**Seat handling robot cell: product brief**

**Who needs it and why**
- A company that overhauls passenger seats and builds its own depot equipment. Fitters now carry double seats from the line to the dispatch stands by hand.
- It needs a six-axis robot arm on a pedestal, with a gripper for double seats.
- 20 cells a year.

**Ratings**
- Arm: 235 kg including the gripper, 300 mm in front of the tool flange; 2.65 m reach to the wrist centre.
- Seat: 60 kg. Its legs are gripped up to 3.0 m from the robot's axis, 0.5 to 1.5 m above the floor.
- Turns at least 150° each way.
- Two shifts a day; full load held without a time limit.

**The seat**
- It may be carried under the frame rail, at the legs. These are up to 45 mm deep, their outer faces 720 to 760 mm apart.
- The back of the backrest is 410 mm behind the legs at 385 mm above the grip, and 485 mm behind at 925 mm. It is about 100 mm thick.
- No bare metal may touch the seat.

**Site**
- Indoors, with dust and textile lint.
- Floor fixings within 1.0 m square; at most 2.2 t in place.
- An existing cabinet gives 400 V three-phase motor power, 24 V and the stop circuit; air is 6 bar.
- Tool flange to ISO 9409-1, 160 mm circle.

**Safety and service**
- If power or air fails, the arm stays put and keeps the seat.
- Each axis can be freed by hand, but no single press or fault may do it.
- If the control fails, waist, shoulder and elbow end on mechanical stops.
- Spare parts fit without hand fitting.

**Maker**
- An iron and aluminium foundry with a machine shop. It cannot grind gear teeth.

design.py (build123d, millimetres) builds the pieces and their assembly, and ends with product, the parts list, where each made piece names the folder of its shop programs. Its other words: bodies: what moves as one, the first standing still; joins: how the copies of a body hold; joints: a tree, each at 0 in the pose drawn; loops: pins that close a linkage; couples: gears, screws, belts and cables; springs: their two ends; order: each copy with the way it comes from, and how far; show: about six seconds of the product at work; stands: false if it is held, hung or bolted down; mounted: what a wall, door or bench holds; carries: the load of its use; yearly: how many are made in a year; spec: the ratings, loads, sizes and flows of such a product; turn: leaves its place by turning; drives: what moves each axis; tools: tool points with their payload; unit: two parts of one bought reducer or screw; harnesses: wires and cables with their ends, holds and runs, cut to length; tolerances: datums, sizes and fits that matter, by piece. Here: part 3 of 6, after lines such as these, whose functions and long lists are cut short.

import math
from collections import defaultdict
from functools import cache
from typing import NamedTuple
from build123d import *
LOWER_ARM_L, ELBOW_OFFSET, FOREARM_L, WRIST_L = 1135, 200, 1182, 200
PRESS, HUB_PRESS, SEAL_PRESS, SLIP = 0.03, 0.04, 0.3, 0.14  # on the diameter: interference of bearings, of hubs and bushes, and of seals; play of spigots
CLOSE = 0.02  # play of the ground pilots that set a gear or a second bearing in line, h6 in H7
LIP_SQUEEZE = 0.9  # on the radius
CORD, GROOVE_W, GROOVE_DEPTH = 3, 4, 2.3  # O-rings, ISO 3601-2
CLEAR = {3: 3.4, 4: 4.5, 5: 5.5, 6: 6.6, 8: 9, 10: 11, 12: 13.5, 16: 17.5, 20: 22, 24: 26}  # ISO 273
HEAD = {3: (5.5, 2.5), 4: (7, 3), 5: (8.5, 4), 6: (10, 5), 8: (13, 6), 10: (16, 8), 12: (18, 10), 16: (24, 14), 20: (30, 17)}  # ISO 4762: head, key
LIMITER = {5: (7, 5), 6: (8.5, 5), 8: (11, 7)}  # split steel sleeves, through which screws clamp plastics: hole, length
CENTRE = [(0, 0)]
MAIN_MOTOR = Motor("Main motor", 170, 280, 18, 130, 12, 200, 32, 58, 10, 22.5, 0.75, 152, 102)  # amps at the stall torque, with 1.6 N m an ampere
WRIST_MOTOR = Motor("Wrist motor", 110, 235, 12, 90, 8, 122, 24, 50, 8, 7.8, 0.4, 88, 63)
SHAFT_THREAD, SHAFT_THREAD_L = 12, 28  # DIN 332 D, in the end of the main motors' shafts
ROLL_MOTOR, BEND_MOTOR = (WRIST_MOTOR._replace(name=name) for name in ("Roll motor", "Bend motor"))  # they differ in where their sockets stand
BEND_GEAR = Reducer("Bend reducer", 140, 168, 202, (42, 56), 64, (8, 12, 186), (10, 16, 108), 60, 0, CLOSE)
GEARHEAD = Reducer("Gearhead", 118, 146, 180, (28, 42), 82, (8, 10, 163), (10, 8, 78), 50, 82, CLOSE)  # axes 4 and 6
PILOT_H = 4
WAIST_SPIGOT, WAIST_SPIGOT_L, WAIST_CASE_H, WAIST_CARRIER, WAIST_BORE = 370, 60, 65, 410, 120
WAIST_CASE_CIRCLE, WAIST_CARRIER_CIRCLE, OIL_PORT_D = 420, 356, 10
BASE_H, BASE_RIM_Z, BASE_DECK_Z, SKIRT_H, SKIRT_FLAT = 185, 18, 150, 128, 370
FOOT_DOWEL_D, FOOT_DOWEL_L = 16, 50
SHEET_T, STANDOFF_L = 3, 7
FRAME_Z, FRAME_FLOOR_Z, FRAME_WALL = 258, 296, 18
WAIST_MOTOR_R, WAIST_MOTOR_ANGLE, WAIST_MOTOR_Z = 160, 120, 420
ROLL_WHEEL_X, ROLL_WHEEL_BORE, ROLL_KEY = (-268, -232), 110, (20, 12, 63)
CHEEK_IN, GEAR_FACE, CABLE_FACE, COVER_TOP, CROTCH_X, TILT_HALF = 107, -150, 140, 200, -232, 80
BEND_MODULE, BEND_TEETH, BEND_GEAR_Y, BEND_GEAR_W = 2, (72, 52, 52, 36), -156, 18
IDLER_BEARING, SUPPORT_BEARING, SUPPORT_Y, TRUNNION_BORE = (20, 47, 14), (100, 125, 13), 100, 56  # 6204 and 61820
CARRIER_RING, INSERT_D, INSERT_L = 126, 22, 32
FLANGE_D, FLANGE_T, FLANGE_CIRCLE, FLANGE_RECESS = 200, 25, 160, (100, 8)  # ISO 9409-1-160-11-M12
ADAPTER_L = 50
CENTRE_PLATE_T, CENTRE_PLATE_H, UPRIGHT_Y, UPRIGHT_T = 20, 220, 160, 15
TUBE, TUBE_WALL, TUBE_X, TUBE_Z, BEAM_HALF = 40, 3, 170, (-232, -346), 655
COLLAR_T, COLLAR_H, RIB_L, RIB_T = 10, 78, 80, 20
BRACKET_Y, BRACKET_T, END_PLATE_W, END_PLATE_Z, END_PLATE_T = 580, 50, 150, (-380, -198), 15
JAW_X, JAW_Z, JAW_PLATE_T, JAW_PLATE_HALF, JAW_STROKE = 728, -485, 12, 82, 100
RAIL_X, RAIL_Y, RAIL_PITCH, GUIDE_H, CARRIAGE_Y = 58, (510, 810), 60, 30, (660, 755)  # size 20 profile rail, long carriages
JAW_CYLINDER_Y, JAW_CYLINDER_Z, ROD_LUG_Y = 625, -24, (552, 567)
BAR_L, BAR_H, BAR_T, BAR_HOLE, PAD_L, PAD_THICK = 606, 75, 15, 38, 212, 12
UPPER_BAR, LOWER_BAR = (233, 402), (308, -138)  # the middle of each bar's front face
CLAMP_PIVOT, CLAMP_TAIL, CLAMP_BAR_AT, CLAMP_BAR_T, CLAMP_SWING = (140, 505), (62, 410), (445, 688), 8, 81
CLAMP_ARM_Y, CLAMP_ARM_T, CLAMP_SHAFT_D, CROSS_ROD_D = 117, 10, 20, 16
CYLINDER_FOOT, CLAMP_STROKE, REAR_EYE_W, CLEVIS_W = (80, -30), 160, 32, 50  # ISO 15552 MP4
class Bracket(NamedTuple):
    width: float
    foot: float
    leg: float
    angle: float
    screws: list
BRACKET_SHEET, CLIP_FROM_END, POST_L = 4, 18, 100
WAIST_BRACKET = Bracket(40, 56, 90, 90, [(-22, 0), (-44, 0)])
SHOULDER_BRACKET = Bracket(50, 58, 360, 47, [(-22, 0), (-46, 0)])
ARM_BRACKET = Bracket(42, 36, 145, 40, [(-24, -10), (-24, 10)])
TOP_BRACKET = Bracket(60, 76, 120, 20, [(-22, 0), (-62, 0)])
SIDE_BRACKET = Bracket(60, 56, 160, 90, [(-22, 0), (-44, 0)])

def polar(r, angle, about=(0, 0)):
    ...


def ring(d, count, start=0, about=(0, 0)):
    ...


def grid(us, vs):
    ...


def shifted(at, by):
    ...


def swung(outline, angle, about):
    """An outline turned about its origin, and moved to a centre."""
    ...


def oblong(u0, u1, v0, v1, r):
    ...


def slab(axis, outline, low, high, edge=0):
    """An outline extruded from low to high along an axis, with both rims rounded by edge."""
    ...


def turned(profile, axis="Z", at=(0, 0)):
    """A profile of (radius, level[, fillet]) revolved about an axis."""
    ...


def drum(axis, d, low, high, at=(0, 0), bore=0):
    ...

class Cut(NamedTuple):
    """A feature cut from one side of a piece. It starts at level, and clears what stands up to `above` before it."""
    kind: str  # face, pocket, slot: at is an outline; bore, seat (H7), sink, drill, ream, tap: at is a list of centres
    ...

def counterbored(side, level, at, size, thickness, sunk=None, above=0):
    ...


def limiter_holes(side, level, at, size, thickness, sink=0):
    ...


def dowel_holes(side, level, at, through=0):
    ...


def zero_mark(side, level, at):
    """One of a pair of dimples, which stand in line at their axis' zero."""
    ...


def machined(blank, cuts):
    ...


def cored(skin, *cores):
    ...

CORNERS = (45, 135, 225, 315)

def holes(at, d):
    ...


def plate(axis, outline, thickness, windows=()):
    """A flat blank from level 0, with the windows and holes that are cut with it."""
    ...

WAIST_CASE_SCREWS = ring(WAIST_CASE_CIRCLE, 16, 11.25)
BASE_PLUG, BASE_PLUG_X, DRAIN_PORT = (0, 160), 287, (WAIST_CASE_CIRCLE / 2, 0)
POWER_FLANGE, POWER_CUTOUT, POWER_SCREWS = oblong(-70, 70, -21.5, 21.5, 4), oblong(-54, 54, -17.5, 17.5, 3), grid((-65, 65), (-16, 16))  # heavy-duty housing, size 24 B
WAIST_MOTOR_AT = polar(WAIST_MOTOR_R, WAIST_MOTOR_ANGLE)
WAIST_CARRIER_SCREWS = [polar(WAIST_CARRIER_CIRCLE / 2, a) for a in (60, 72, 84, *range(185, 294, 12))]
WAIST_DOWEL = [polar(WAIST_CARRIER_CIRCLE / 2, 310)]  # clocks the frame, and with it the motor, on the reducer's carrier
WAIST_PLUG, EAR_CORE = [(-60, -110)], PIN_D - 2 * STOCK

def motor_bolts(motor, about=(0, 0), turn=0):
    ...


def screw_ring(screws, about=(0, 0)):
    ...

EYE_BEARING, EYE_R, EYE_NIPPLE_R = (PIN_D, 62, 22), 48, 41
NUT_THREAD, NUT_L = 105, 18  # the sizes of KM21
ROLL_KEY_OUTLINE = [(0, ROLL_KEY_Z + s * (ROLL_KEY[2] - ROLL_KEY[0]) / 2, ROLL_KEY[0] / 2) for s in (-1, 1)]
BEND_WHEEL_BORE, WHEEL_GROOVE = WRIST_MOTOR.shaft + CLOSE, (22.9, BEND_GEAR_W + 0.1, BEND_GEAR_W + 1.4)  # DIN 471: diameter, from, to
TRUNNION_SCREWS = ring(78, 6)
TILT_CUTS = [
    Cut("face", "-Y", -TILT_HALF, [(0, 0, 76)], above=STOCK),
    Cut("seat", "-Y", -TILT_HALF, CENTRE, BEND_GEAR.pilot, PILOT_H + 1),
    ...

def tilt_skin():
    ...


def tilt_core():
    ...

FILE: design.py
def make_tilt_housing():
    return machined(cored(tilt_skin(), tilt_core()), TILT_CUTS)


TRUNNION_L = SUPPORT_Y + SUPPORT_BEARING[2] - TILT_HALF + 3
TRUNNION_SPIGOT_R, TRUNNION_SEAT_R = (SUPPORT_BEARING[0] - 0.02) / 2, (SUPPORT_BEARING[0] + 0.01) / 2  # g6 and k5
WRIST_TRUNNION = [(TRUNNION_BORE / 2, 0), (49, 0), (TRUNNION_SPIGOT_R, 1), (TRUNNION_SPIGOT_R, 21), (TRUNNION_SEAT_R, 22), (TRUNNION_SEAT_R, TRUNNION_L),
                  (53.5, TRUNNION_L), (53.5, TRUNNION_L + 4), (TRUNNION_BORE / 2, TRUNNION_L + 4, 2)]
# A bracket on the trunnion holds a clip in line with the bend axis, so that the turn motor's plugs take no twist.
TILT_CLIP_EYE, TILT_BRACKET_TURN, TILT_BRACKET_THREADS = (16.5, 19), 42, [polar(42, a) for a in (210, 270)]
TILT_BRACKET = Bracket(70, 32, 30, 90, [at[:2] for at in swung([(*at, 0) for at in TILT_BRACKET_THREADS], -TILT_BRACKET_TURN, TILT_CLIP_EYE)])
TILT_BRACKET_ON = Rot(0, 0, TILT_BRACKET_TURN) * Pos(-TILT_CLIP_EYE[0], -TILT_CLIP_EYE[1], TRUNNION_L + 4)
WRIST_TRUNNION_CUTS = [*counterbored("+Z", TRUNNION_L + 4, TRUNNION_SCREWS, 8, TRUNNION_L + 4, 9), Cut("tap", "+Z", TRUNNION_L + 4, TILT_BRACKET_THREADS, 6, 14)]
TOOL_FLANGE = [(GEARHEAD.pilot / 2 + 1, -FLANGE_T), (58, -FLANGE_T), (62, 4 - FLANGE_T), (FLANGE_D / 2 - 1, 4 - FLANGE_T), (FLANGE_D / 2, 5 - FLANGE_T), (FLANGE_D / 2, -1), (FLANGE_D / 2 - 1, 0),
               (FLANGE_RECESS[0] / 2 + 1, 0), (FLANGE_RECESS[0] / 2, -1), (FLANGE_RECESS[0] / 2, -FLANGE_RECESS[1]), (GEARHEAD.pilot / 2, -FLANGE_RECESS[1]), (GEARHEAD.pilot / 2, 1 - FLANGE_T)]
TOOL_DOWEL, *TOOL_SCREWS = ring(FLANGE_CIRCLE, 12, 90)
TOOL_FLANGE_CUTS = [*counterbored("+Z", -FLANGE_RECESS[1], screw_ring(GEARHEAD.carrier_screws), 10, FLANGE_T - FLANGE_RECESS[1], 7),
                    Cut("tap", "+Z", 0, TOOL_SCREWS, 12, FLANGE_T - 4, through=True), Cut("ream", "+Z", 0, [TOOL_DOWEL], 12, FLANGE_T - 4, through=True),
                    zero_mark("+X", FLANGE_D / 2, (0, -10))]


def make_wrist_trunnion():
    return machined(turned(WRIST_TRUNNION), WRIST_TRUNNION_CUTS)


def make_tool_flange():
    return machined(turned(TOOL_FLANGE), TOOL_FLANGE_CUTS)


# ================================================================ cable brackets
def on_leg(bracket):
    """The clip's hole, on the inside of a bracket's leg; x runs along the leg."""
    return Pos(0, 0, 2 * BRACKET_SHEET) * Rot(0, -bracket.angle, 0) * Pos(bracket.leg - CLIP_FROM_END, 0, -BRACKET_SHEET)


def bent(bracket):
    half, t = bracket.width / 2, BRACKET_SHEET
    with BuildPart() as part:
        add(plate("Z", [(6 - bracket.foot, 6 - half, 6), (0, -half, 0), (0, half, 0), (6 - bracket.foot, half - 6, 6)], t, holes(bracket.screws, CLEAR[6])))
        revolve(part.faces().sort_by(Axis.X)[-1], Axis((0, 0, 2 * t), (0, -1, 0)), bracket.angle)
        root, tip = CLIP_FROM_END - bracket.leg, CLIP_FROM_END - 6
        add(on_leg(bracket) * Pos(0, 0, -t) * plate("Z", [(root, -half, 0), (tip, 6 - half, 6), (tip, half - 6, 6), (root, half, 0)], t, holes(CENTRE, CLEAR[6])))
    return part.part


def make_waist_bracket():
    return bent(WAIST_BRACKET)


def make_shoulder_bracket():
    return bent(SHOULDER_BRACKET)


def make_arm_bracket():
    return bent(ARM_BRACKET)


def make_top_bracket():
    return bent(TOP_BRACKET)


def make_side_bracket():
    return bent(SIDE_BRACKET)


def make_tilt_bracket():
    return bent(TILT_BRACKET)


# ================================================================ gripper frame
ADAPTER = [(40, -PILOT_H), (49, -PILOT_H), ((FLANGE_RECESS[0] - SLIP) / 2, 1 - PILOT_H), ((FLANGE_RECESS[0] - SLIP) / 2, 0),
           (FLANGE_D / 2 - 1, 0), (FLANGE_D / 2, 1), (FLANGE_D / 2, ADAPTER_L - 1), (FLANGE_D / 2 - 1, ADAPTER_L), (40, ADAPTER_L)]
ADAPTER_CUTS = [Cut("drill", "+Z", ADAPTER_L, TOOL_SCREWS, CLEAR[12], ADAPTER_L, through=True), Cut("ream", "+Z", ADAPTER_L, [TOOL_DOWEL], 12, ADAPTER_L, through=True)]
UPRIGHT_SCREWS, UPRIGHT_DOWELS = grid((CENTRE_PLATE_T / 2,), (-90, -30, 30, 90)), grid((CENTRE_PLATE_T / 2,), (-60, 60))
FOOT_SCREWS = grid((-34, 34), (CYLINDER_FOOT[1],))
PLATE_CLIP = (140, -60)
CENTRE_PLATE = oblong(-UPRIGHT_Y, UPRIGHT_Y, -CENTRE_PLATE_H / 2, CENTRE_PLATE_H / 2, 0)

CENTRE_PLATE_CUTS = [Cut("drill", "+X", CENTRE_PLATE_T, TOOL_SCREWS, CLEAR[12], CENTRE_PLATE_T, through=True),
                     Cut("ream", "+X", CENTRE_PLATE_T, [TOOL_DOWEL], 12, CENTRE_PLATE_T, through=True),
                     Cut("tap", "+X", CENTRE_PLATE_T, FOOT_SCREWS, 8, CENTRE_PLATE_T, through=True),
                     Cut("tap", "+X", CENTRE_PLATE_T, [PLATE_CLIP], 6, CENTRE_PLATE_T, through=True),
                     *(cut for side, y in (("+Y", UPRIGHT_Y), ("-Y", -UPRIGHT_Y)) for cut in (Cut("tap", side, y, UPRIGHT_SCREWS, 10, 24), dowel_holes(side, y, UPRIGHT_DOWELS)))]
UPRIGHT = [(0, -112, 0), (72, -168, -56), (138, -382, 10), (250, -382, 10), (170, -160, 90), (588, 110, -400), (170, 555, 10), (110, 555, 10), (-56, 262, -150), (0, 112, 0)]
UPRIGHT_WINDOW = [(62, -52, 20), (128, -66, 22), (112, 72, 22), (62, 52, 20)]
COLLAR_SCREWS, COLLAR_DOWELS = [(-30, -30), (38, -26), (38, 26), (-30, 30)], grid((-16,), (-30, 30))  # the dowelled collar ties the lips of the tube's slot together
BEARING_BOLTS = grid((0,), (-45, 45))
STANDOFF_SCREWS = dict(upper=grid((122, 158), (UPPER_BAR[1],)), lower=[(172, -150), (202, -150)])
BOX_SCREWS, VALVE_SCREWS, GRIPPER_CLIP = [(115, 155), (45, 100)], [(36, -92), (110, -102)], (108, 270)
UPRIGHT_CUTS = [Cut("drill", "+Y", UPRIGHT_T, UPRIGHT_SCREWS + shifted(BEARING_BOLTS, CLAMP_PIVOT), CLEAR[10], UPRIGHT_T, through=True),
                Cut("drill", "+Y", UPRIGHT_T, [p for z in TUBE_Z for p in shifted(COLLAR_SCREWS, (TUBE_X, z))], CLEAR[8], UPRIGHT_T, through=True),
                dowel_holes("+Y", UPRIGHT_T, UPRIGHT_DOWELS + [p for z in TUBE_Z for p in shifted(COLLAR_DOWELS, (TUBE_X, z))], UPRIGHT_T),
                Cut("tap", "+Y", UPRIGHT_T, [GRIPPER_CLIP], 6, UPRIGHT_T, through=True),
                Cut("drill", "+Y", UPRIGHT_T, BOX_SCREWS + VALVE_SCREWS, CLEAR[6], UPRIGHT_T, through=True),
                Cut("tap", "+Y", UPRIGHT_T, STANDOFF_SCREWS["upper"] + STANDOFF_SCREWS["lower"], 8, UPRIGHT_T, through=True)]


def make_flange_adapter():
    return machined(turned(ADAPTER), ADAPTER_CUTS)


def make_centre_plate():
    return machined(plate("X", CENTRE_PLATE, CENTRE_PLATE_T), CENTRE_PLATE_CUTS)


def upright_blank():
    slots = [oblong(100, TUBE_X + TUBE / 2 + 0.5, z - TUBE / 2 - 0.5, z + TUBE / 2 + 0.5, 5) for z in TUBE_Z]
    return plate("Y", UPRIGHT, UPRIGHT_T, [UPRIGHT_WINDOW, *slots, *holes([CLAMP_PIVOT], 34)])


def make_upright():
    return machined(upright_blank(), UPRIGHT_CUTS)


END_PLATE_SCREWS = grid((-25, 25), TUBE_Z)
FLANGE_SCREWS = grid((-55, 55), (-360, -289, -218))
BRACKET_SCREWS = grid((0,), (-352, -310, -268, -226))
FLANGE_DOWELS, BRACKET_DOWELS = [(-55, -338), (55, -240)], [(-14, -331), (14, -247)]
# Sleeves keep the screws from crushing the tube. Each passes the rear wall, stands on the front one and is welded in
SLEEVE_D, SLEEVE_WALL, SLEEVE_PROUD = 18, 3.5, 5
SLEEVE_L, TUBE_SLEEVES = TUBE - TUBE_WALL + SLEEVE_PROUD, [(s * BRACKET_Y + y, 0) for s in (-1, 1) for y in (-25, 25)]
TUBE_CUTS = [Cut("drill", "+X", TUBE / 2, TUBE_SLEEVES, CLEAR[10], TUBE, through=True), Cut("drill", "-X", -TUBE / 2, TUBE_SLEEVES, SLEEVE_D, TUBE_WALL, through=True)]
COLLAR_CUTS = [Cut("tap", "+Y", COLLAR_T, COLLAR_SCREWS, 8, COLLAR_T, through=True), dowel_holes("-Y", 0, COLLAR_DOWELS, COLLAR_T)]
END_PLATE = oblong(-END_PLATE_W / 2, END_PLATE_W / 2, *END_PLATE_Z, 10)
END_PLATE_CUTS = [Cut("tap", "+X", END_PLATE_T, END_PLATE_SCREWS + FLANGE_SCREWS, 10, END_PLATE_T, through=True), dowel_holes("+X", END_PLATE_T, FLANGE_DOWELS, END_PLATE_T)]
BRACKET_FLANGE_CUTS = [*counterbored("-X", 0, BRACKET_SCREWS, 8, END_PLATE_T, 8.5), Cut("drill", "-X", 0, FLANGE_SCREWS, CLEAR[10], END_PLATE_T, through=True)]
BRACKET_FLANGE_JIG = [dowel_holes("-X", 0, FLANGE_DOWELS + BRACKET_DOWELS, END_PLATE_T)]


def make_beam_tube():
    half = TUBE / 2
    return machined(cored(slab("Y", oblong(-half, half, -half, half, 2 * TUBE_WALL), -BEAM_HALF, BEAM_HALF),
                          slab("Y", oblong(TUBE_WALL - half, half - TUBE_WALL, TUBE_WALL - half, half - TUBE_WALL, TUBE_WALL), -BEAM_HALF, BEAM_HALF)), TUBE_CUTS)


def make_tube_sleeve():
    return drum("Z", SLEEVE_D, 0, SLEEVE_L, bore=SLEEVE_D - 2 * SLEEVE_WALL)


def tube_collar_blank():
    half, play = TUBE / 2, 0.5  # the tube lies against the window's rear side
    return plate("Y", oblong(-42, 52, -COLLAR_H / 2, COLLAR_H / 2, 6), COLLAR_T, [oblong(-half - 0.05, half + play - 0.05, -half - play / 2, half + play / 2, 5)])


def make_tube_collar():
    return machined(tube_collar_blank(), COLLAR_CUTS)


def make_collar_rib():
    return plate("X", [(0, 0, 0), (RIB_L, 0, 0), (RIB_L, 3, 0), (RIB_L - 28, 17, 0), (0, 17, 0)], RIB_T)


def end_plate_blank():
    return plate("X", END_PLATE, END_PLATE_T)


def make_end_plate():
    return machined(end_plate_blank(), END_PLATE_CUTS)


def make_bracket_flange():
    return machined(end_plate_blank(), BRACKET_FLANGE_CUTS + BRACKET_FLANGE_JIG)


BRACKET_X = TUBE_X + TUBE / 2 + 2 * END_PLATE_T
BRACKET = [(BRACKET_X, -372, 0), (674, -388, -16), (690, JAW_Z, 0), (806, JAW_Z, 0), (778, -342, 28), (380, -412, 200), (BRACKET_X, -212, 0)]
BRACKET_WINDOW = [(302, -322, 14), (562, -318, 16), (400, -300, 40), (302, -274, 14)]
RAIL_PLATE_SCREWS, RAIL_PLATE_DOWELS = grid((-24, 24), (BRACKET_Y - 12, BRACKET_Y + 12)), grid((0,), (BRACKET_Y - 15, BRACKET_Y + 15))
BRACKET_CLIPS = [(330, -238), (735, -360)]
BRACKET_EDGE_HOLES = [(430 + 88 * k, -231 - 24 * k) for k in range(5)] + grid((702, 794), (-410, -470)) + grid((300, 420, 540, 660), (-360,))
BRACKET_CUTS = [Cut("pocket", "+Y", BRACKET_T, BRACKET_WINDOW, depth=BRACKET_T + 0.5), Cut("tap", "+Y", BRACKET_T, BRACKET_CLIPS, 6, 14),
                Cut("tap", "-Y", 0, BRACKET_CLIPS, 6, 14), *(Cut("drill", side, y, BRACKET_EDGE_HOLES, 6, 5) for side, y in (("+Y", BRACKET_T), ("-Y", 0))),
                dowel_holes("-X", BRACKET_X, shifted(BRACKET_DOWELS, (BRACKET_T / 2, 0))), dowel_holes("-Z", JAW_Z, shifted(RAIL_PLATE_DOWELS, (JAW_X, BRACKET_T / 2 - BRACKET_Y))),
                Cut("tap", "-X", BRACKET_X, shifted(BRACKET_SCREWS, (BRACKET_T / 2, 0)), 8, 26),
                Cut("tap", "-Z", JAW_Z, shifted(RAIL_PLATE_SCREWS, (JAW_X, BRACKET_T / 2 - BRACKET_Y)), 8, 24)]


def make_jaw_bracket():
    return machined(plate("Y", BRACKET, BRACKET_T), BRACKET_CUTS)


# ================================================================ jaw units (origin under the bracket's tip, y from the gripper's middle)
RAIL_HOLES = [RAIL_Y[0] + RAIL_PITCH * (k + 0.5) for k in range((RAIL_Y[1] - RAIL_Y[0]) // RAIL_PITCH)]
CARRIAGE_HOLES = grid((-16, 16), (-25, 25))
CARRIAGES = grid((-RAIL_X, RAIL_X), CARRIAGE_Y)
CARRIAGE_SCREWS = [p for at in CARRIAGES for p in shifted(CARRIAGE_HOLES, at)]
BLOCK_T = 15
BLOCK_SCREW_X, LUG_SCREW_X = (-27, 27), (-14, 14)
BLOCK_SCREWS, LUG_SCREWS = grid(BLOCK_SCREW_X, (JAW_CYLINDER_Y - BLOCK_T / 2,)), grid(LUG_SCREW_X, (sum(ROD_LUG_Y) / 2,))
JAW_SCREWS = grid((-66, -22, 22, 66), (488,))
DOG_STOP_Y, DOG_SCREW_X = 488, (40, 76)
DOG_Y = DOG_STOP_Y + HEAD[6][0] / 2 + JAW_STROKE  # at the end of the stroke, the dogs meet the heads of two screws in the rail plate's edges
DOG_SCREWS = [(s * x, DOG_Y + BLOCK_T / 2) for s in (-1, 1) for x in DOG_SCREW_X]
SLIDE_Z = -2 * JAW_PLATE_T - GUIDE_H
RAIL_PLATE = oblong(-JAW_PLATE_HALF, JAW_PLATE_HALF, 480, 822, 5)
RAIL_PLATE_CUTS = [Cut("pocket", "-Z", 0, oblong(-19, 19, JAW_CYLINDER_Y - BLOCK_T - 8, 810, 8), depth=JAW_PLATE_T + 0.5),
                   *counterbored("-Z", 0, RAIL_PLATE_SCREWS, 8, JAW_PLATE_T, 8),
                   Cut("drill", "-Z", 0, BLOCK_SCREWS, CLEAR[6], JAW_PLATE_T, through=True),
                   Cut("tap", "-Z", 0, grid((-RAIL_X, RAIL_X), RAIL_HOLES), 5, JAW_PLATE_T, through=True)]
DOG_STOPS = [(side, x, [(DOG_STOP_Y, -JAW_PLATE_T / 2)]) for side, x in (("+X", JAW_PLATE_HALF), ("-X", -JAW_PLATE_HALF))]
RAIL_PLATE_JIG = [dowel_holes("+Z", JAW_PLATE_T, RAIL_PLATE_DOWELS, JAW_PLATE_T), *(Cut("tap", side, x, shifted(at, (0, JAW_PLATE_T)), 6, 14) for side, x, at in DOG_STOPS)]
SLIDE_PLATE = [(5 - JAW_PLATE_HALF, 481, 5), (JAW_PLATE_HALF - 5, 481, 5), (JAW_PLATE_HALF - 14, 786, 14), (14 - JAW_PLATE_HALF, 786, 14)]
SLIDE_PLATE_CUTS = [Cut("drill", "+Z", JAW_PLATE_T, CARRIAGE_SCREWS + DOG_SCREWS, CLEAR[5], JAW_PLATE_T, through=True),
                    Cut("drill", "+Z", JAW_PLATE_T, LUG_SCREWS + JAW_SCREWS, CLEAR[6], JAW_PLATE_T, through=True)]
CYLINDER_BLOCK = [(s * x, z, 0) for s in (1, -1) for x, z in [(34, 1.5 - JAW_PLATE_T - GUIDE_H), (34, -JAW_PLATE_T), (17.5, -JAW_PLATE_T), (17.5, -4)][::s]]
CYLINDER_BLOCK_CUTS = [Cut("tap", "+Y", BLOCK_T, [(0, JAW_CYLINDER_Z)], 24, BLOCK_T, through=True, pitch=2), Cut("tap", "+Z", -JAW_PLATE_T, grid(BLOCK_SCREW_X, (BLOCK_T / 2,)), 6, 16)]
ROD_LUG = oblong(-22, 22, -JAW_PLATE_T - GUIDE_H, -JAW_PLATE_T - 3, 0)
ROD_LUG_CUTS = [Cut("drill", "+Y", BLOCK_T, [(0, JAW_CYLINDER_Z)], 10.5, BLOCK_T, through=True),  # the rod finds its own line before its nut is tightened
                Cut("tap", "-Z", -JAW_PLATE_T - GUIDE_H, grid(LUG_SCREW_X, (BLOCK_T / 2,)), 6, 16)]
SLIDE_DOG = [(34, 0, 0), (92, 6, 6), (94, 44, 4), (84, 48, 0), (84, 26, 0), (71, 26, 0), (71, 10, 0), (45, 10, 0), (45, 26, 0), (34, 26, 0)]
SLIDE_DOG_CUTS = [Cut("tap", "-Z", 0, grid(DOG_SCREW_X, (BLOCK_T / 2,)), 5, 10)]
JAW_H, JAW_LOW, JAW_BOTTOM = 40, 22, -58
JAW_TAIL_Y, JAW_TAIL_T, NUT_BAR_T = 475.5, 16, 8
NUT_BAR = oblong(-78, 78, JAW_TAIL_Y + 1, JAW_TAIL_Y + 28, 3)  # it clamps the jaw's tail on the slide
NUT_BAR_CUTS = [Cut("tap", "+Z", NUT_BAR_T, JAW_SCREWS, 6, NUT_BAR_T, through=True)]
JAW = [(-80, 398, 6), (-38, 398, 6), (-12, 440, -14), (16, 440, -14), (36, 411, 6), (78, 411, 6), (79, 501, 5), (-81, 501, 5)]


def jaw_outline(hand):
    return [(hand * x, y, r) for x, y, r in JAW][::hand]


def jaw_cuts(hand):
    """A tall front horn, a low rear finger, and between them the notch for the seat's leg."""
    step = SLIDE_Z + JAW_PLATE_T - JAW_BOTTOM
    return [Cut("pocket", "+Z", JAW_LOW, oblong(*sorted((-hand * 110, -hand * 10)), 375, 432, 11), above=JAW_H - JAW_LOW),
            Cut("pocket", "+Z", JAW_LOW, oblong(*sorted((-hand * 110, -hand * 10)), 408, 432, 11), depth=3),
            Cut("pocket", "+Z", step + JAW_TAIL_T, oblong(-110, 110, JAW_TAIL_Y, 530, 11), above=NUT_BAR_T),
            Cut("pocket", "-Z", step, oblong(-110, 110, JAW_TAIL_Y, 530, 11), above=step),
            Cut("drill", "-Z", step, JAW_SCREWS, LIMITER[6][0], JAW_TAIL_T, through=True)]


def make_rail_plate():
    return machined(plate("Z", RAIL_PLATE, JAW_PLATE_T), RAIL_PLATE_CUTS + RAIL_PLATE_JIG)


def slide_plate_blank():
    return plate("Z", SLIDE_PLATE, JAW_PLATE_T, [oblong(-22, 22, 508, 545, 6), oblong(-12, 12, 576, 632, 6)])


def make_slide_plate():
    return machined(slide_plate_blank(), SLIDE_PLATE_CUTS)


def make_cylinder_block():
    return machined(plate("Y", CYLINDER_BLOCK, BLOCK_T), CYLINDER_BLOCK_CUTS)


def make_rod_lug():
    return machined(plate("Y", ROD_LUG, BLOCK_T), ROD_LUG_CUTS)


def make_slide_dog():
    return machined(plate("Y", SLIDE_DOG, BLOCK_T), SLIDE_DOG_CUTS)


def make_nut_bar():
    return machined(plate("Z", NUT_BAR, NUT_BAR_T), NUT_BAR_CUTS)


def make_left_jaw():
    return machined(plate("Z", jaw_outline(1), JAW_H), jaw_cuts(1))


def make_right_jaw():
    with BuildPart() as part:
        add(make_left_jaw())
        mirror(about=Plane.YZ, mode=Mode.REPLACE)
    return part.part


# ================================================================ pad bars and backrest clamp
PAD_Y, PAD_HOLES = (BAR_L - PAD_L) / 2, grid((-88, 88), (-22, 22))
PAD_SCREWS = [p for s in (-1, 1) for p in shifted(PAD_HOLES, (s * PAD_Y, 0))]
STANDOFF_Y = UPRIGHT_Y + 1.5 * UPRIGHT_T
BAR_SCREWS = grid((-STANDOFF_Y, STANDOFF_Y), (-16, 16))
BAR = oblong(-BAR_L / 2, BAR_L / 2, -BAR_H / 2, BAR_H / 2, 4)
PAD_BAR_CUTS = [*counterbored("+X", BAR_T, BAR_SCREWS, 6, BAR_T), Cut("tap", "+X", BAR_T, PAD_SCREWS, 6, BAR_T, through=True)]
CLAMP_BAR_CUTS = [Cut("tap", "+X", CLAMP_BAR_T, PAD_SCREWS, 6, CLAMP_BAR_T, through=True)]
PAD = oblong(-PAD_L / 2, PAD_L / 2, -BAR_H / 2, BAR_H / 2, 4)
PAD_CUTS = limiter_holes("+X", PAD_THICK, PAD_HOLES, 6, PAD_THICK)
LEDGES = dict(short=(-328, -252, (-292, -264)), long=(135, 301, (150, 264)))  # ends and screws along the lower bar
LEDGE_T, LEDGE_W = 12, 42
LOWER_BAR_CUTS = PAD_BAR_CUTS + [Cut("tap", "-Z", -BAR_H / 2, grid((BAR_T / 2,), LEDGES["short"][2] + LEDGES["long"][2]), 5, 8)]
STANDOFFS = dict(upper=[(112, 392, 8), (UPPER_BAR[0] - BAR_T, 374, 0), (UPPER_BAR[0] - BAR_T, 430, 0), (112, 412, 8)],
                 lower=[(164, -176, 8), (LOWER_BAR[0] - BAR_T, -168, 0), (LOWER_BAR[0] - BAR_T, -110, 0), (164, -138, 8)])
STANDOFF_CUTS = {k: [Cut("drill", "+Y", UPRIGHT_T, STANDOFF_SCREWS[k], CLEAR[8], UPRIGHT_T, through=True), Cut("tap", "+X", x - BAR_T, grid((UPRIGHT_T / 2,), (z - 16, z + 16)), 6, 16)]
                 for k, (x, z) in dict(upper=UPPER_BAR, lower=LOWER_BAR).items()}
CLAMP_ARM = [(*CLAMP_TAIL, 22), (*CLAMP_PIVOT, 34), (302, 602, -120), (401, 710, -8), *((CLAMP_BAR_AT[0] + x, CLAMP_BAR_AT[1], 0) for x in (-34, 34)), (467, 732, 12), (298, 608, 164)]
CLAMP_ARM_CUTS = [Cut("drill", "+Y", CLAMP_ARM_T, [CLAMP_TAIL], CLEAR[10], CLAMP_ARM_T, through=True)]
SHAFT_END = UPRIGHT_Y - 2
CLAMP_SHAFT = [(r, s * z) for s in (-1, 1) for r, z in [(0, SHAFT_END), (9, SHAFT_END), (9.99, SHAFT_END - 1), (9.99, CLAMP_ARM_Y), (14, CLAMP_ARM_Y)][::-s]]
CROSS_ROD_CUTS = [Cut("tap", side, z, CENTRE, 10, 22) for side, z in (("+Z", CLAMP_ARM_Y), ("-Z", -CLAMP_ARM_Y))]
ROD_END_W, SPACER_D, SPACER_WALL = 21, 22, 2.5
SPACER_L = CLAMP_ARM_Y - ROD_END_W / 2 - 0.5


def bar_blank(thickness=BAR_T):
    return plate("X", BAR, thickness, holes(CENTRE, BAR_HOLE))


def make_upper_bar():
    return machined(bar_blank(), PAD_BAR_CUTS)


def make_lower_bar():
    return machined(bar_blank(), LOWER_BAR_CUTS)


def make_clamp_bar():
    return machined(bar_blank(CLAMP_BAR_T), CLAMP_BAR_CUTS)


def make_pad():
    return machined(plate("X", PAD, PAD_THICK), PAD_CUTS)


def ledge(which):
    start, end, screws = LEDGES[which]
    return oblong(0, LEDGE_W, start, end, 5), limiter_holes("-Z", 0, grid((BAR_T / 2,), screws), 5, LEDGE_T)


def make_short_ledge():
    outline, cuts = ledge("short")
    return machined(plate("Z", outline, LEDGE_T), cuts)


def make_long_ledge():
    outline, cuts = ledge("long")
    return machined(plate("Z", outline, LEDGE_T), cuts)


def make_upper_standoff():
    return machined(plate("Y", STANDOFFS["upper"], UPRIGHT_T), STANDOFF_CUTS["upper"])


def make_lower_standoff():
    return machined(plate("Y", STANDOFFS["lower"], UPRIGHT_T), STANDOFF_CUTS["lower"])


def clamp_arm_blank():
    return plate("Y", CLAMP_ARM, CLAMP_ARM_T, holes([CLAMP_PIVOT], CLAMP_SHAFT_D + 0.3))


def make_clamp_arm():
    return machined(clamp_arm_blank(), CLAMP_ARM_CUTS)


def make_clamp_shaft():
    return turned(CLAMP_SHAFT)


def make_cross_rod():
    return machined(drum("Z", CROSS_ROD_D, -CLAMP_ARM_Y, CLAMP_ARM_Y), CROSS_ROD_CUTS)


def make_rod_spacer():
    return drum("Z", SPACER_D, 0, SPACER_L, bore=SPACER_D - 2 * SPACER_WALL)


# ================================================================ standard parts
def hexagon(flats):
    return [(*p, 0) for p in ring(flats / math.cos(math.pi / 6), 6)]


def joined(*shapes):
    with BuildPart() as part:
        for shape in shapes:
            add(shape)
    return part.part


def shank(size, length):
    return [(0, -length), (size / 2 - 0.6, -length), (size / 2, 0.6 - length), (size / 2, 0)]


def make_screw(size, length):
    head, key = HEAD[size]
    return cored(turned([*shank(size, length), (head / 2, 0), (head / 2, 0.9 * size), (head / 2 - 0.09 * size, size), (0, size)]), slab("Z", hexagon(key), 0.45 * size, size))


def make_foot_bolt():
    return joined(turned([*shank(24, 90), (0, 0)]), slab("Z", hexagon(36), 0, 15))


def make_washer(bore, d, thickness):
    return drum("Z", d, 0, thickness, bore=bore)


def make_limiter(size):
    return make_washer(size + 0.4, *LIMITER[size])


def make_nut(size, flats, height):
    return plate("Z", hexagon(flats), height, holes(CENTRE, size))


def make_dowel(d, length):
    return turned([(0, 0), (0.4 * d, 0), (d / 2, 0.1 * d), (d / 2, length - 0.1 * d), (0.4 * d, length), (0, length)])


def make_oil_plug():
    return cored(turned([*shank(20, 14), (12.5, 0), (12.5, 4), (0, 4)]), slab("Z", hexagon(10), -3.5, 4))


def make_grease_nipple():
    return joined(turned([*shank(6, 5.5), (2.2, 3), (2.2, 5.5), (3.25, 6.5), (3.25, 8), (2, 10), (0, 10)]), slab("Z", hexagon(7), 0, 3))


def make_jack_plug():
    return cored(turned([*shank(12, 9), (9, 0), (9, 3), (0, 3)]), slab("Z", hexagon(6), -2, 3))


def make_power_socket():
    """The housing with its two locking levers, and the insert in it."""
    levers = [slab("Z", oblong(*sorted((s * 50, s * 59)), -25, 25, 3), 14, 36, 2) for s in (1, -1)]
    housing = joined(plate("Z", POWER_FLANGE, 5, holes(POWER_SCREWS, CLEAR[4])), slab("Z", oblong(-58, 58, -21.5, 21.5, 4), 5, 28), levers, slab("Z", oblong(-52, 52, -17, 17, 3), -16, 0))
    return cored(housing, slab("Z", POWER_CUTOUT, 16, 40))


def make_standoff():
    return drum("Z", 4.2, 0, SHEET_T + STANDOFF_L, bore=3)


def make_clip_post():
    return cored(joined(turned([*shank(6, 10), (0, 0)]), slab("Z", hexagon(13), 0, POST_L)), drum("Z", 6, POST_L - 14, POST_L))


def clip_eye(d):
    return d / 2 + 13, 0, d / 2 + 2.5


def make_clip(d):
    x, _, z = clip_eye(d)
    return cored(joined(drum("Y", d + 4.8, -7.5, 7.5, (x, z)), plate("Z", oblong(-8, x, -7.5, 7.5, 0), 3, holes(CENTRE, CLEAR[6]))), drum("Y", d, -8, 8, (x, z)))


def raceway(size, taper, play=0):
    """A taper bearing's raceway widens toward +z."""
    bore, d, width = size
    r = bore / 2 + 0.16 * (d - bore) + play
    return [(r, 0.5), (r + taper * width, width - 0.5)]


def make_inner_ring(size, taper=0):
    bore, _, width = size
    (small, _), (large, _) = race = raceway(size, taper)
    return turned([(bore / 2, 0), (small, 0), *(race if taper else []), (large, width), (bore / 2, width)])


def make_outer_ring(size, taper=0):
    bore, d, width = size
    rim, (low, high) = d / 2 - 0.12 * (d - bore), raceway(size, taper, 0.03)
    return turned([low, (rim, 0.5), (rim, 0), (d / 2, 0), (d / 2, width), (rim, width), (rim, width - 0.5), high])


def ball_row(size, play=0):
    """The room of a ball bearing's balls, by which its two rings hold each other."""
    (r, _), _ = raceway(size, 0)
    with BuildPart() as part:
        with Locations((0, 0, size[2] / 2)):
            Torus(r + 1, size[2] / 4 + play)
    return part.part


def lip_seal(bore, d, width):
    r, lip = d / 2, bore / 2 - LIP_SQUEEZE
    return turned([(r - 2, 0), (r, 0), (r, width), (lip + 1.5, width), (lip + 1.5, 0.45 * width), (lip, 0.3 * width), (lip, 0.2 * width), (lip + 2.6, 0.15 * width), (lip + 2.6, width - 2), (r - 2, width - 2)])


def make_shaft_seal(bore, d, width):
    return lip_seal(bore, d + SEAL_PRESS, width)


def make_o_ring(bore):
    with BuildPart() as part:
        Torus((bore + CORD) / 2, CORD / 2)
    return part.part


def face_groove(bore, low=0, at=(0, 0)):
    return drum("Z", bore + CORD + GROOVE_W, low, low + GROOVE_DEPTH, at, bore + CORD - GROOVE_W)


def make_shaft_circlip(groove, thickness, back, lug, lug_w, hole, gap):
    """DIN 471, as it lies in its groove."""
    inner, across = groove / 2, (gap + lug_w) / 2
    down = math.sqrt((inner + lug - hole) ** 2 - across**2)
    with BuildPart() as part:
        with BuildSketch() as flat:
            with Locations((0, 0.2 * back)):
                Circle(inner + 0.8 * back)
            with Locations((-across, -0.6 * inner), (across, -0.6 * inner)):
                Rectangle(lug_w, inner + lug, align=(Align.CENTER, Align.MAX))
            Circle(inner + lug, mode=Mode.INTERSECT)
            Circle(inner, mode=Mode.SUBTRACT)
            Rectangle(gap, inner + 2 * lug, align=(Align.CENTER, Align.MAX), mode=Mode.SUBTRACT)
            fillet(flat.vertices(), 0.15 * back)
            with Locations((-across, -down), (across, -down)):
                Circle(hole / 2, mode=Mode.SUBTRACT)
        extrude(amount=thickness)
    return part.part


def make_bore_circlip(groove, thickness, back, lug, hole, gap):
    """DIN 472, as it lies in its groove."""
    outer, across = groove / 2, gap / 2 + hole
    reach = outer - lug + hole
    turn = math.asin(across / reach)
    with BuildPart() as part:
        with BuildSketch() as flat:
            Circle(outer + back)
            with Locations((0, -0.2 * back)):
                Circle(outer - 0.8 * back, mode=Mode.SUBTRACT)
            with Locations(Rot(0, 0, math.degrees(turn)) * Pos(-gap / 4, -outer)):
                Rectangle(2 * hole + gap / 2, 2 * lug)
            mirror(about=Plane.YZ)
            Circle(outer, mode=Mode.INTERSECT)
            Rectangle(gap, groove, align=(Align.CENTER, Align.MAX), mode=Mode.SUBTRACT)
            fillet(flat.vertices(), 0.2 * back)
            with Locations(*((x, -reach * math.cos(turn)) for x in (-across, across))):
                Circle(hole / 2, mode=Mode.SUBTRACT)
        extrude(amount=thickness)
    return part.part


def make_lock_nut():
    return cored(drum("Z", 140, 0, NUT_L, bore=NUT_THREAD), [Rot(0, 0, a) * slab("Z", oblong(65, 75, -6, 6, 0), 0, NUT_L) for a in CORNERS], drum("X", 8, 0, 75, (0, NUT_L / 2)))


def make_roll_key():
    return slab("X", ROLL_KEY_OUTLINE, ROLL_WHEEL_BORE / 2 - 7.5, ROLL_WHEEL_BORE / 2 - 7.5 + ROLL_KEY[1])


def make_eye_inner_ring():
    return turned([(20, -19), (23, -19), (23, -12), (26.5, -11), (26.5, 11), (23, 12), (23, 19), (20, 19)])


def make_eye_outer_ring():
    return drum("Z", EYE_BEARING[1], -11, 11, bore=53.06)


def make_panel_socket(thread, d, height):
    return turned([*shank(thread, 16), (d / 2 + 3, 0), (d / 2 + 3, 4), (d / 2, 4), (d / 2, height), (d / 2 - 2, height), (d / 2 - 2, 8), (0, 8)])


# ================================================================ servomotors (flange on z = 0, shaft toward -z)
def keyed_shaft(d, key, low, high):
    return joined(drum("Z", d, low, high), slab("X", [(0, low + 2 + key / 2, key / 2), (0, high - 6 - key / 2, key / 2)], 0, d / 2 + 3))


def motor_inside(motor):
    """The diameter of the room behind the stator, and the levels of stator, brake and resolver."""
    return 0.76 * motor.square, *((round(a * motor.length), round(b * motor.length)) for a, b in ((0.14, 0.71), (0.75, 0.88), (0.88, 0.96)))


SOCKET_WELL_Z, SOCKET_WELL_DEPTH = WRIST_L - FLANGE_T - GEARHEAD.length, 8


def motor_sockets(motor):
    """The mouths of the sealed power, brake and resolver sockets: on the +x side, but on the bend motor's end, under the cable cover."""
    if motor is MAIN_MOTOR:
        return [(motor.square / 2 + 14, y, motor.length - 30) for y in (-28, 14, 40)]
    if motor is ROLL_MOTOR:
        return [(motor.square / 2 + 8, y, 80) for y in (-24, 2, 22)]
    if motor is BEND_MOTOR:
        return [(-30, y, motor.length + 6) for y in (-22, 0, 17)]
    return [(motor.square / 2 - SOCKET_WELL_DEPTH, y, SOCKET_WELL_Z + z) for y, z in ((0, -7), (-7, 9), (7, 9))]  # push-pull plugs, in line with the trunnion's bore


def motor_ring(motor):
    return motor.pilot + 2 * CORD


def make_motor_case(motor):
    half, length, head = motor.square / 2, motor.length, HEAD[motor.bolt][0] / 2
    corner = motor.bolt_circle / math.sqrt(8)
    with BuildPart() as part:
        add(slab("Z", oblong(-half, half, -half, half, 20), 0, motor.flange))
        add(slab("Z", oblong(2 - half, half, 2 - half, half - 2, 20), motor.flange, 0.8 * length))
        add(slab("Z", oblong(-half, half, -half, half, 20), 0.8 * length, 0.94 * length, 1.5))
        add(slab("Z", oblong(-half, half, -half, half, 20), 0.94 * length, length, 4))
        add(drum("Z", motor.pilot - SLIP, -PILOT_H, 0))
        add([Rot(0, 0, a - 45) * slab("Z", oblong(corner - head - 7, 2 * half, corner - head - 7, 2 * half, head + 4), motor.flange, 0.79 * length) for a in CORNERS], mode=Mode.SUBTRACT)
        add([Rot(0, 0, a - 45) * slab("Z", oblong(corner - head - 1, 2 * half, corner - head - 1, 2 * half, head + 1), motor.flange, length) for a in CORNERS], mode=Mode.SUBTRACT)
        add([drum("Z", CLEAR[motor.bolt], 0, motor.flange, at) for at in motor_bolts(motor)], mode=Mode.SUBTRACT)
        room, _, (brake, _), _ = motor_inside(motor)
        add(turned([(0, -PILOT_H), (motor.shaft / 2 + 1.53, -PILOT_H), (motor.shaft / 2 + 1.53, 24), (motor.stator / 2, 24), (motor.stator / 2, brake),
                    (room / 2, brake), (room / 2, length - 8), (0, length - 8)]), mode=Mode.SUBTRACT)
        add(face_groove(motor_ring(motor)), mode=Mode.SUBTRACT)
        flutes = [slab("Z", oblong(half - 4, half + 4, y - 2.5, y + 2.5, 2), motor.flange + 10, 0.77 * length) for y in (k * 0.07 * motor.square for k in (-3, -1, 1, 3))]
        add([Rot(0, 0, a) * flute for a in (90, 180, 270) for flute in flutes], mode=Mode.SUBTRACT)
        cover_screw = [drum("Z", 10, length - 3, length, bore=8), slab("Z", hexagon(4), length - 3, length)]
        add([Pos(*at) * recess for at in grid((11 - half, half - 11), (-0.45 * half, 0.45 * half)) for recess in cover_screw], mode=Mode.SUBTRACT)
        if motor is WRIST_MOTOR:
            add(drum("X", 42, half - SOCKET_WELL_DEPTH, half, (0, SOCKET_WELL_Z)), mode=Mode.SUBTRACT)
        elif motor is BEND_MOTOR:
            add([drum("Z", d, length - 2, z, (x, y)) for (x, y, z), d in zip(motor_sockets(motor), (16, 10, 10))])
        else:
            add([drum("X", d, half - 2, x, (y, z)) for (x, y, z), d in zip(motor_sockets(motor), (40, 16, 16) if motor is MAIN_MOTOR else (16, 10, 10))])
    return part.part


def make_motor_stator(motor):
    _, (low, high), *_ = motor_inside(motor)
    r, bore = motor.stator / 2, motor.rotor / 2 + 0.6
    return turned([(bore + 2, low - 8, 2), (r - 4, low - 8, 2), (r - 4, low + 6), (r, low + 6), (r, high - 6), (r - 4, high - 6),
                   (r - 4, high + 8, 2), (bore + 2, high + 8, 2), (bore + 2, high - 6), (bore, high - 6), (bore, low + 6), (bore + 2, low + 6)])


def make_motor_rotor(motor):
    _, (low, high), _, (_, end) = motor_inside(motor)
    r, journal = motor.rotor / 2, motor.shaft / 2 + 1.5
    rotor = joined(keyed_shaft(motor.shaft, motor.key, -motor.shaft_l, -PILOT_H),
                   turned([(0, -PILOT_H), (journal, -PILOT_H), (journal, 24.1), (journal + 5, 24.1), (journal + 5, low + 6), (r, low + 6), (r, high - 6), (12, high - 6), (12, end), (0, end)]))
    return machined(rotor, [Cut("bore", "-Z", -motor.shaft_l, CENTRE, SHAFT_THREAD, SHAFT_THREAD_L)] if motor is MAIN_MOTOR else [])


def make_motor_brake(motor):
    room, _, (low, high), _ = motor_inside(motor)
    return turned([(12.1, low), (room / 2 - 6, low), (room / 2 - 6, low + 5), (room / 2 - 14, low + 5), (room / 2 - 14, low + 10), (room / 2, low + 10), (room / 2, high), (12.1, high)])


def make_motor_resolver(motor):
    room, *_, (low, high) = motor_inside(motor)
    return turned([(12.1, low), (room / 2, low), (room / 2, low + 4), (26, low + 4), (26, high), (12.1, high)])


# ================================================================ cycloidal reducers (carrier's face on z = 0, input toward +z)
SEAL_AT, SEAL_W, SEAL_GAP, ECCENTRIC, BEARING_STEP = 6, 7, 6, (20, 34), 8


def main_bearing(gear):
    """Outside diameter and width of the two angular-contact bearings, and where they begin."""
    width = round(gear.length / 8)
    return gear.carrier + 2 * SEAL_GAP + 4, width, (SEAL_AT + SEAL_W + 3, carrier_length(gear) - width - 4)


def carrier_length(gear):
    return gear.length - 20 * (gear is GEARHEAD)


def spigot_ring(gear):
    """Bore and level of the O-ring that seals a reducer in its seat."""
    return gear.body - 2 * CORD, gear.flange_at[0] - 6 if gear is BEND_GEAR else gear.flange_at[1] + 6


def make_reducer_case(gear):
    (front, back), (d, width, levels), room = gear.flange_at, main_bearing(gear), gear.carrier / 2 + SEAL_GAP
    r, (_, groove) = (gear.body - SLIP) / 2, spigot_ring(gear)
    rear = [(23, gear.length), (23, carrier_length(gear) + 2), (room, carrier_length(gear) + 2)] if gear is GEARHEAD else [(room, gear.length)]
    cuts = [Cut("drill", "+Z", back, screw_ring(gear.case_screws), CLEAR[gear.case_screws[0]], back - front, through=True)]
    if gear is GEARHEAD:
        cuts += [Cut("bore", "+Z", gear.length, CENTRE, WRIST_MOTOR.pilot, PILOT_H + 1), Cut("bore", "+Z", gear.length, motor_bolts(WRIST_MOTOR), WRIST_MOTOR.bolt, 15)]
    return machined(cored(turned([(room, 4), (r - 1, 4), (r, 5), (r, front), (gear.flange / 2, front), (gear.flange / 2, back), (r, back), (r, gear.length - 1), (r - 1, gear.length), *rear]),
                          [drum("Z", d, z, z + width) for z in levels], drum("Z", gear.body, groove - GROOVE_W / 2, groove + GROOVE_W / 2, bore=gear.body - 2 * GROOVE_DEPTH)), cuts)


def carrier_holes(gear):
    return [(u, -v) for u, v in screw_ring(gear.carrier_screws)]


def make_reducer_carrier(gear):
    r, pilot, length, size = gear.carrier / 2, (gear.pilot - gear.pilot_play) / 2, carrier_length(gear), gear.carrier_screws[0]
    bore = (16 if gear is BEND_GEAR else 20 if gear is GEARHEAD else 27) + 0.05
    blank = turned([(0, -PILOT_H), (gear.pilot / 2 - 0.5, -PILOT_H), (pilot, 0.5 - PILOT_H), (pilot, 0), (r, 0), (r, length), (bore, length),
                    (bore, ECCENTRIC[1] + 0.1), (bore + 4, ECCENTRIC[1] + 0.1), (bore + 4, ECCENTRIC[0] - 0.1), (0, ECCENTRIC[0] - 0.1)])
    _, width, levels = main_bearing(gear)
    blank = cored(blank, [drum("Z", 3 * r, z, z + width, bore=gear.carrier - BEARING_STEP) for z in levels])
    if gear is BEND_GEAR:  # its screws pass through, out of the oil: an O-ring lies round them all, and their threads are sealed
        return machined(cored(blank, face_groove(CARRIER_RING)), [Cut("drill", "+Z", length, carrier_holes(gear), CLEAR[size], length, through=True)])
    return machined(blank, [Cut("bore", "-Z", 0, carrier_holes(gear), size, 2 * size)])

def make_cycloid_discs(gear):
    """The rims of the two lobed discs, half a lobe apart, between the main bearings."""
    _, width, (front, rear) = main_bearing(gear)
    low, thick, lobes = front + width + 1, (rear - front - width - 2) / 2, 39
    with BuildPart() as part:
        for k in (0, 1):
            with BuildSketch(Plane.XY.offset(low + k * thick)):
                Circle(gear.carrier / 2 + SEAL_GAP - 0.5)
                with PolarLocations(gear.carrier / 2 + SEAL_GAP + 1, lobes, k * 180 / lobes):
                    Circle(4, mode=Mode.SUBTRACT)
                Circle(gear.carrier / 2, mode=Mode.SUBTRACT)
            extrude(amount=thick)
    return part.part


def make_main_bearing(gear):
    d, width, _ = main_bearing(gear)
    return drum("Z", d, 0, width, bore=gear.carrier - BEARING_STEP + 0.06)


def make_reducer_seal(gear):
    return lip_seal(gear.carrier, gear.carrier + 2 * SEAL_GAP, SEAL_W)


def input_sleeve(motor, d, low, motor_at, room=1):
    tip = motor_at - motor.shaft_l - room
    return cored(drum("Z", d, low, motor_at - 8), drum("Z", motor.shaft + CLOSE, tip, motor_at), slab("Z", oblong(0, motor.shaft / 2 + 3.3, -motor.key / 2, motor.key / 2, 0), tip, motor_at))


def make_reducer_input(gear):
    if gear is BEND_GEAR:
        seat = -BEND_GEAR_Y - TILT_HALF
        shaft = joined(drum("Z", 40, *ECCENTRIC), drum("Z", 32, ECCENTRIC[1], seat), keyed_shaft(WRIST_MOTOR.shaft, WRIST_MOTOR.key, seat - 2, seat + BEND_GEAR_W + 4))
        return cored(shaft, Pos(0, 0, seat) * drum("Z", 32, *WHEEL_GROOVE[1:], bore=WHEEL_GROOVE[0]))
    motor, d = (WRIST_MOTOR, 40) if gear is GEARHEAD else (MAIN_MOTOR, 54)
    return joined(drum("Z", d + 8, *ECCENTRIC, bore=d), input_sleeve(motor, d, ECCENTRIC[0], gear.motor_at))


WAIST_HUB, WAIST_BEARING, WAIST_BEARINGS = 310, (346, 22), (-45, 12)  # the hollow reducer stands on z = 0
WAIST_LOWER_SEAL = (WAIST_HUB, WAIST_HUB + 16, 12)  # the bottom of its oil bath
WAIST_TOP, WAIST_INPUT_D, PORT_RING = FRAME_Z - BASE_H, 54, 24
DRAW_SCREW_Z = -MAIN_MOTOR.shaft_l - 70  # the seat of the input gear's screw, from the motor's flange
CARRIER_RINGS = [(68, WAIST_MOTOR_AT), (PORT_RING, *WAIST_PLUG)]  # round the input gear and the filling port


def make_waist_case():
    r, room = WAIST_SPIGOT / 2 - 0.1, WAIST_LOWER_SEAL[1] / 2
    blank = turned([(room, -WAIST_SPIGOT_L), (r, -WAIST_SPIGOT_L), (r, 0), (244, 0), (242, 8), (230, 34, 20), (229, 48), (226, 49), (226, WAIST_CASE_H), (WAIST_CARRIER / 2 + SEAL_GAP, WAIST_CASE_H),
                    (WAIST_CARRIER / 2 + SEAL_GAP, 36), (room, 36)])
    blank = cored(blank, [drum("Z", WAIST_BEARING[0], z, z + WAIST_BEARING[1]) for z in WAIST_BEARINGS], face_groove(PORT_RING, 0, DRAIN_PORT),
                  drum("X", 6, room - 1, DRAIN_PORT[0], (0, 7)))
    return machined(blank, [Cut("bore", "-Z", 0, WAIST_CASE_SCREWS, 16, 30), Cut("bore", "-Z", 0, [DRAIN_PORT], OIL_PORT_D, 37)])


def make_waist_carrier():
    blank = turned([(WAIST_BORE / 2, -WAIST_SPIGOT_L), (WAIST_HUB / 2, -WAIST_SPIGOT_L), (WAIST_HUB / 2, 38), (WAIST_CARRIER / 2 - 0.08, 38), (WAIST_CARRIER / 2 - 0.08, WAIST_TOP), (WAIST_BORE / 2, WAIST_TOP)])
    blank = cored(blank, [drum("Z", WAIST_BEARING[0], z, z + WAIST_BEARING[1], bore=WAIST_HUB - BEARING_STEP) for z in WAIST_BEARINGS])
    blank = cored(blank, [face_groove(bore, WAIST_TOP - GROOVE_DEPTH, at) for bore, at in CARRIER_RINGS])
    return machined(blank, [Cut("bore", "+Z", WAIST_TOP, WAIST_CARRIER_SCREWS, 16, 30), Cut("bore", "+Z", WAIST_TOP, [WAIST_MOTOR_AT], WAIST_INPUT_D + 2, 31),  # the input hangs on the motor's shaft
                            Cut("bore", "+Z", WAIST_TOP, WAIST_PLUG, OIL_PORT_D, 36), Cut("bore", "+Z", WAIST_TOP, WAIST_DOWEL, FOOT_DOWEL_D, FOOT_DOWEL_L / 2)])


def make_waist_bearing():
    return drum("Z", WAIST_BEARING[0], 0, WAIST_BEARING[1], bore=WAIST_HUB - BEARING_STEP + 0.06)


def make_waist_input():
    """It slides over the motor's key, and a screw in the shaft's centre thread draws it against the shaft's end."""
    low = FRAME_Z - 30 - WAIST_MOTOR_Z
    return machined(input_sleeve(MAIN_MOTOR, WAIST_INPUT_D, low, 0, room=0), counterbored("-Z", low, CENTRE, SHAFT_THREAD, -MAIN_MOTOR.shaft_l - low, DRAW_SCREW_Z - low))


# ================================================================ the gripper's bought parts
RAIL_SECTION = [(-10, 0, 0), (10, 0, 0), (10, 6, 0), (7.3, 9, 0), (10, 13, 0), (10, 17.5, 0), (-10, 17.5, 0), (-10, 13, 0), (-7.3, 9, 0), (-10, 6, 0)]
JAW_ROD_THREAD = (ROD_LUG_Y[1] - 22, ROD_LUG_Y[1])
JAW_PORTS, CLAMP_PORTS, CLAMP_SWITCH = (788, 637), (44, 316), 110
BOX_Y, GRUB_Z = UPRIGHT_Y + UPRIGHT_T, 29
VALVE_PORTS = grid((45, 105), (BOX_Y + 28, BOX_Y + 56))
BOX_SOCKETS = grid((BOX_Y + 30, BOX_Y + 58, BOX_Y + 88, BOX_Y + 116), (66,))


def make_tube_cap():
    half, bore = TUBE / 2, TUBE / 2 - TUBE_WALL
    return joined(slab("Z", oblong(-half, half, -half, half, 2 * TUBE_WALL), 0, 3), slab("Z", oblong(-bore, bore, -bore, bore, TUBE_WALL), -12, 0))


def make_rail():
    at = grid((0,), RAIL_HOLES)
    return machined(slab("Y", RAIL_SECTION, *RAIL_Y), [Cut("bore", "+Z", 17.5, at, 9.5, 8.5), Cut("bore", "+Z", 17.5, at, 6, 17.5)])


def make_carriage():
    block = joined(slab("Y", oblong(-22, 22, 4.6, GUIDE_H, 1), -32.6, 32.6), slab("Y", oblong(-21, 21, 5, GUIDE_H - 1, 3), -46.1, 46.1))
    channel = [(x + math.copysign(0.03, x), z + 0.03 * (z > 17), r) for x, z, r in RAIL_SECTION]
    return machined(cored(block, slab("Y", channel, -50, 50)), [Cut("bore", "+Z", GUIDE_H, CARRIAGE_HOLES, 5, 6)])


def make_jaw_cylinder():
    nose, at = JAW_CYLINDER_Y - BLOCK_T, (0, JAW_CYLINDER_Z)
    barrel = turned([(6.03, nose), (12, nose), (12, JAW_CYLINDER_Y), (17, JAW_CYLINDER_Y), (17, 800), (0, 800), (0, 775), (16, 775), (16, 755 - JAW_STROKE), (6.03, 755 - JAW_STROKE)], "Y", at)
    return joined(barrel, [drum("Z", 14, JAW_CYLINDER_Z + 12, 12, (0, y)) for y in JAW_PORTS], slab("Z", oblong(-5, 5, 665, 765, 2), JAW_CYLINDER_Z + 16.1, 4))


def make_jaw_piston():
    at = (0, JAW_CYLINDER_Z)
    return joined(drum("Y", 10, *JAW_ROD_THREAD, at), drum("Y", 12, ROD_LUG_Y[1], 755, at), drum("Y", 31.9, 755, 775, at))


def make_clamp_cylinder():
    with BuildPart() as part:
        add([slab("Z", oblong(-32.5, 32.5, -32.5, 32.5, 6), z, z + 33) for z in (27, 300)])
        add(slab("Z", oblong(-30, 30, -30, 30, 10), 60, 300))
        add([Rot(0, 0, a - 45) * slab("Z", oblong(27, 31, y - 3, y + 3, 0), 60, 300) for a in CORNERS for y in (-13, 13)], mode=Mode.SUBTRACT)
        add(drum("Z", 40, 333, 360))
        add(slab("Y", [(0, 0, 13), (20, 27, 0), (-20, 27, 0)], 0.1 - REAR_EYE_W / 2, REAR_EYE_W / 2 - 0.1))
        add([drum("X", 16, 30, 52, (0, z)) for z in CLAMP_PORTS])
        add(drum("X", 8, 29, 38, (0, CLAMP_SWITCH)))
        add([drum("Y", 12.1, -20, 20), turned([(0, 55), (25, 55), (25, 95 + CLAMP_STROKE), (10.03, 95 + CLAMP_STROKE), (10.03, 360), (0, 360)])], mode=Mode.SUBTRACT)
    return part.part


def make_clamp_piston():
    return turned([(0, 55), (24.95, 55), (24.95, 95), (10, 95), (10, 368), (8, 368), (8, 400), (0, 400)])
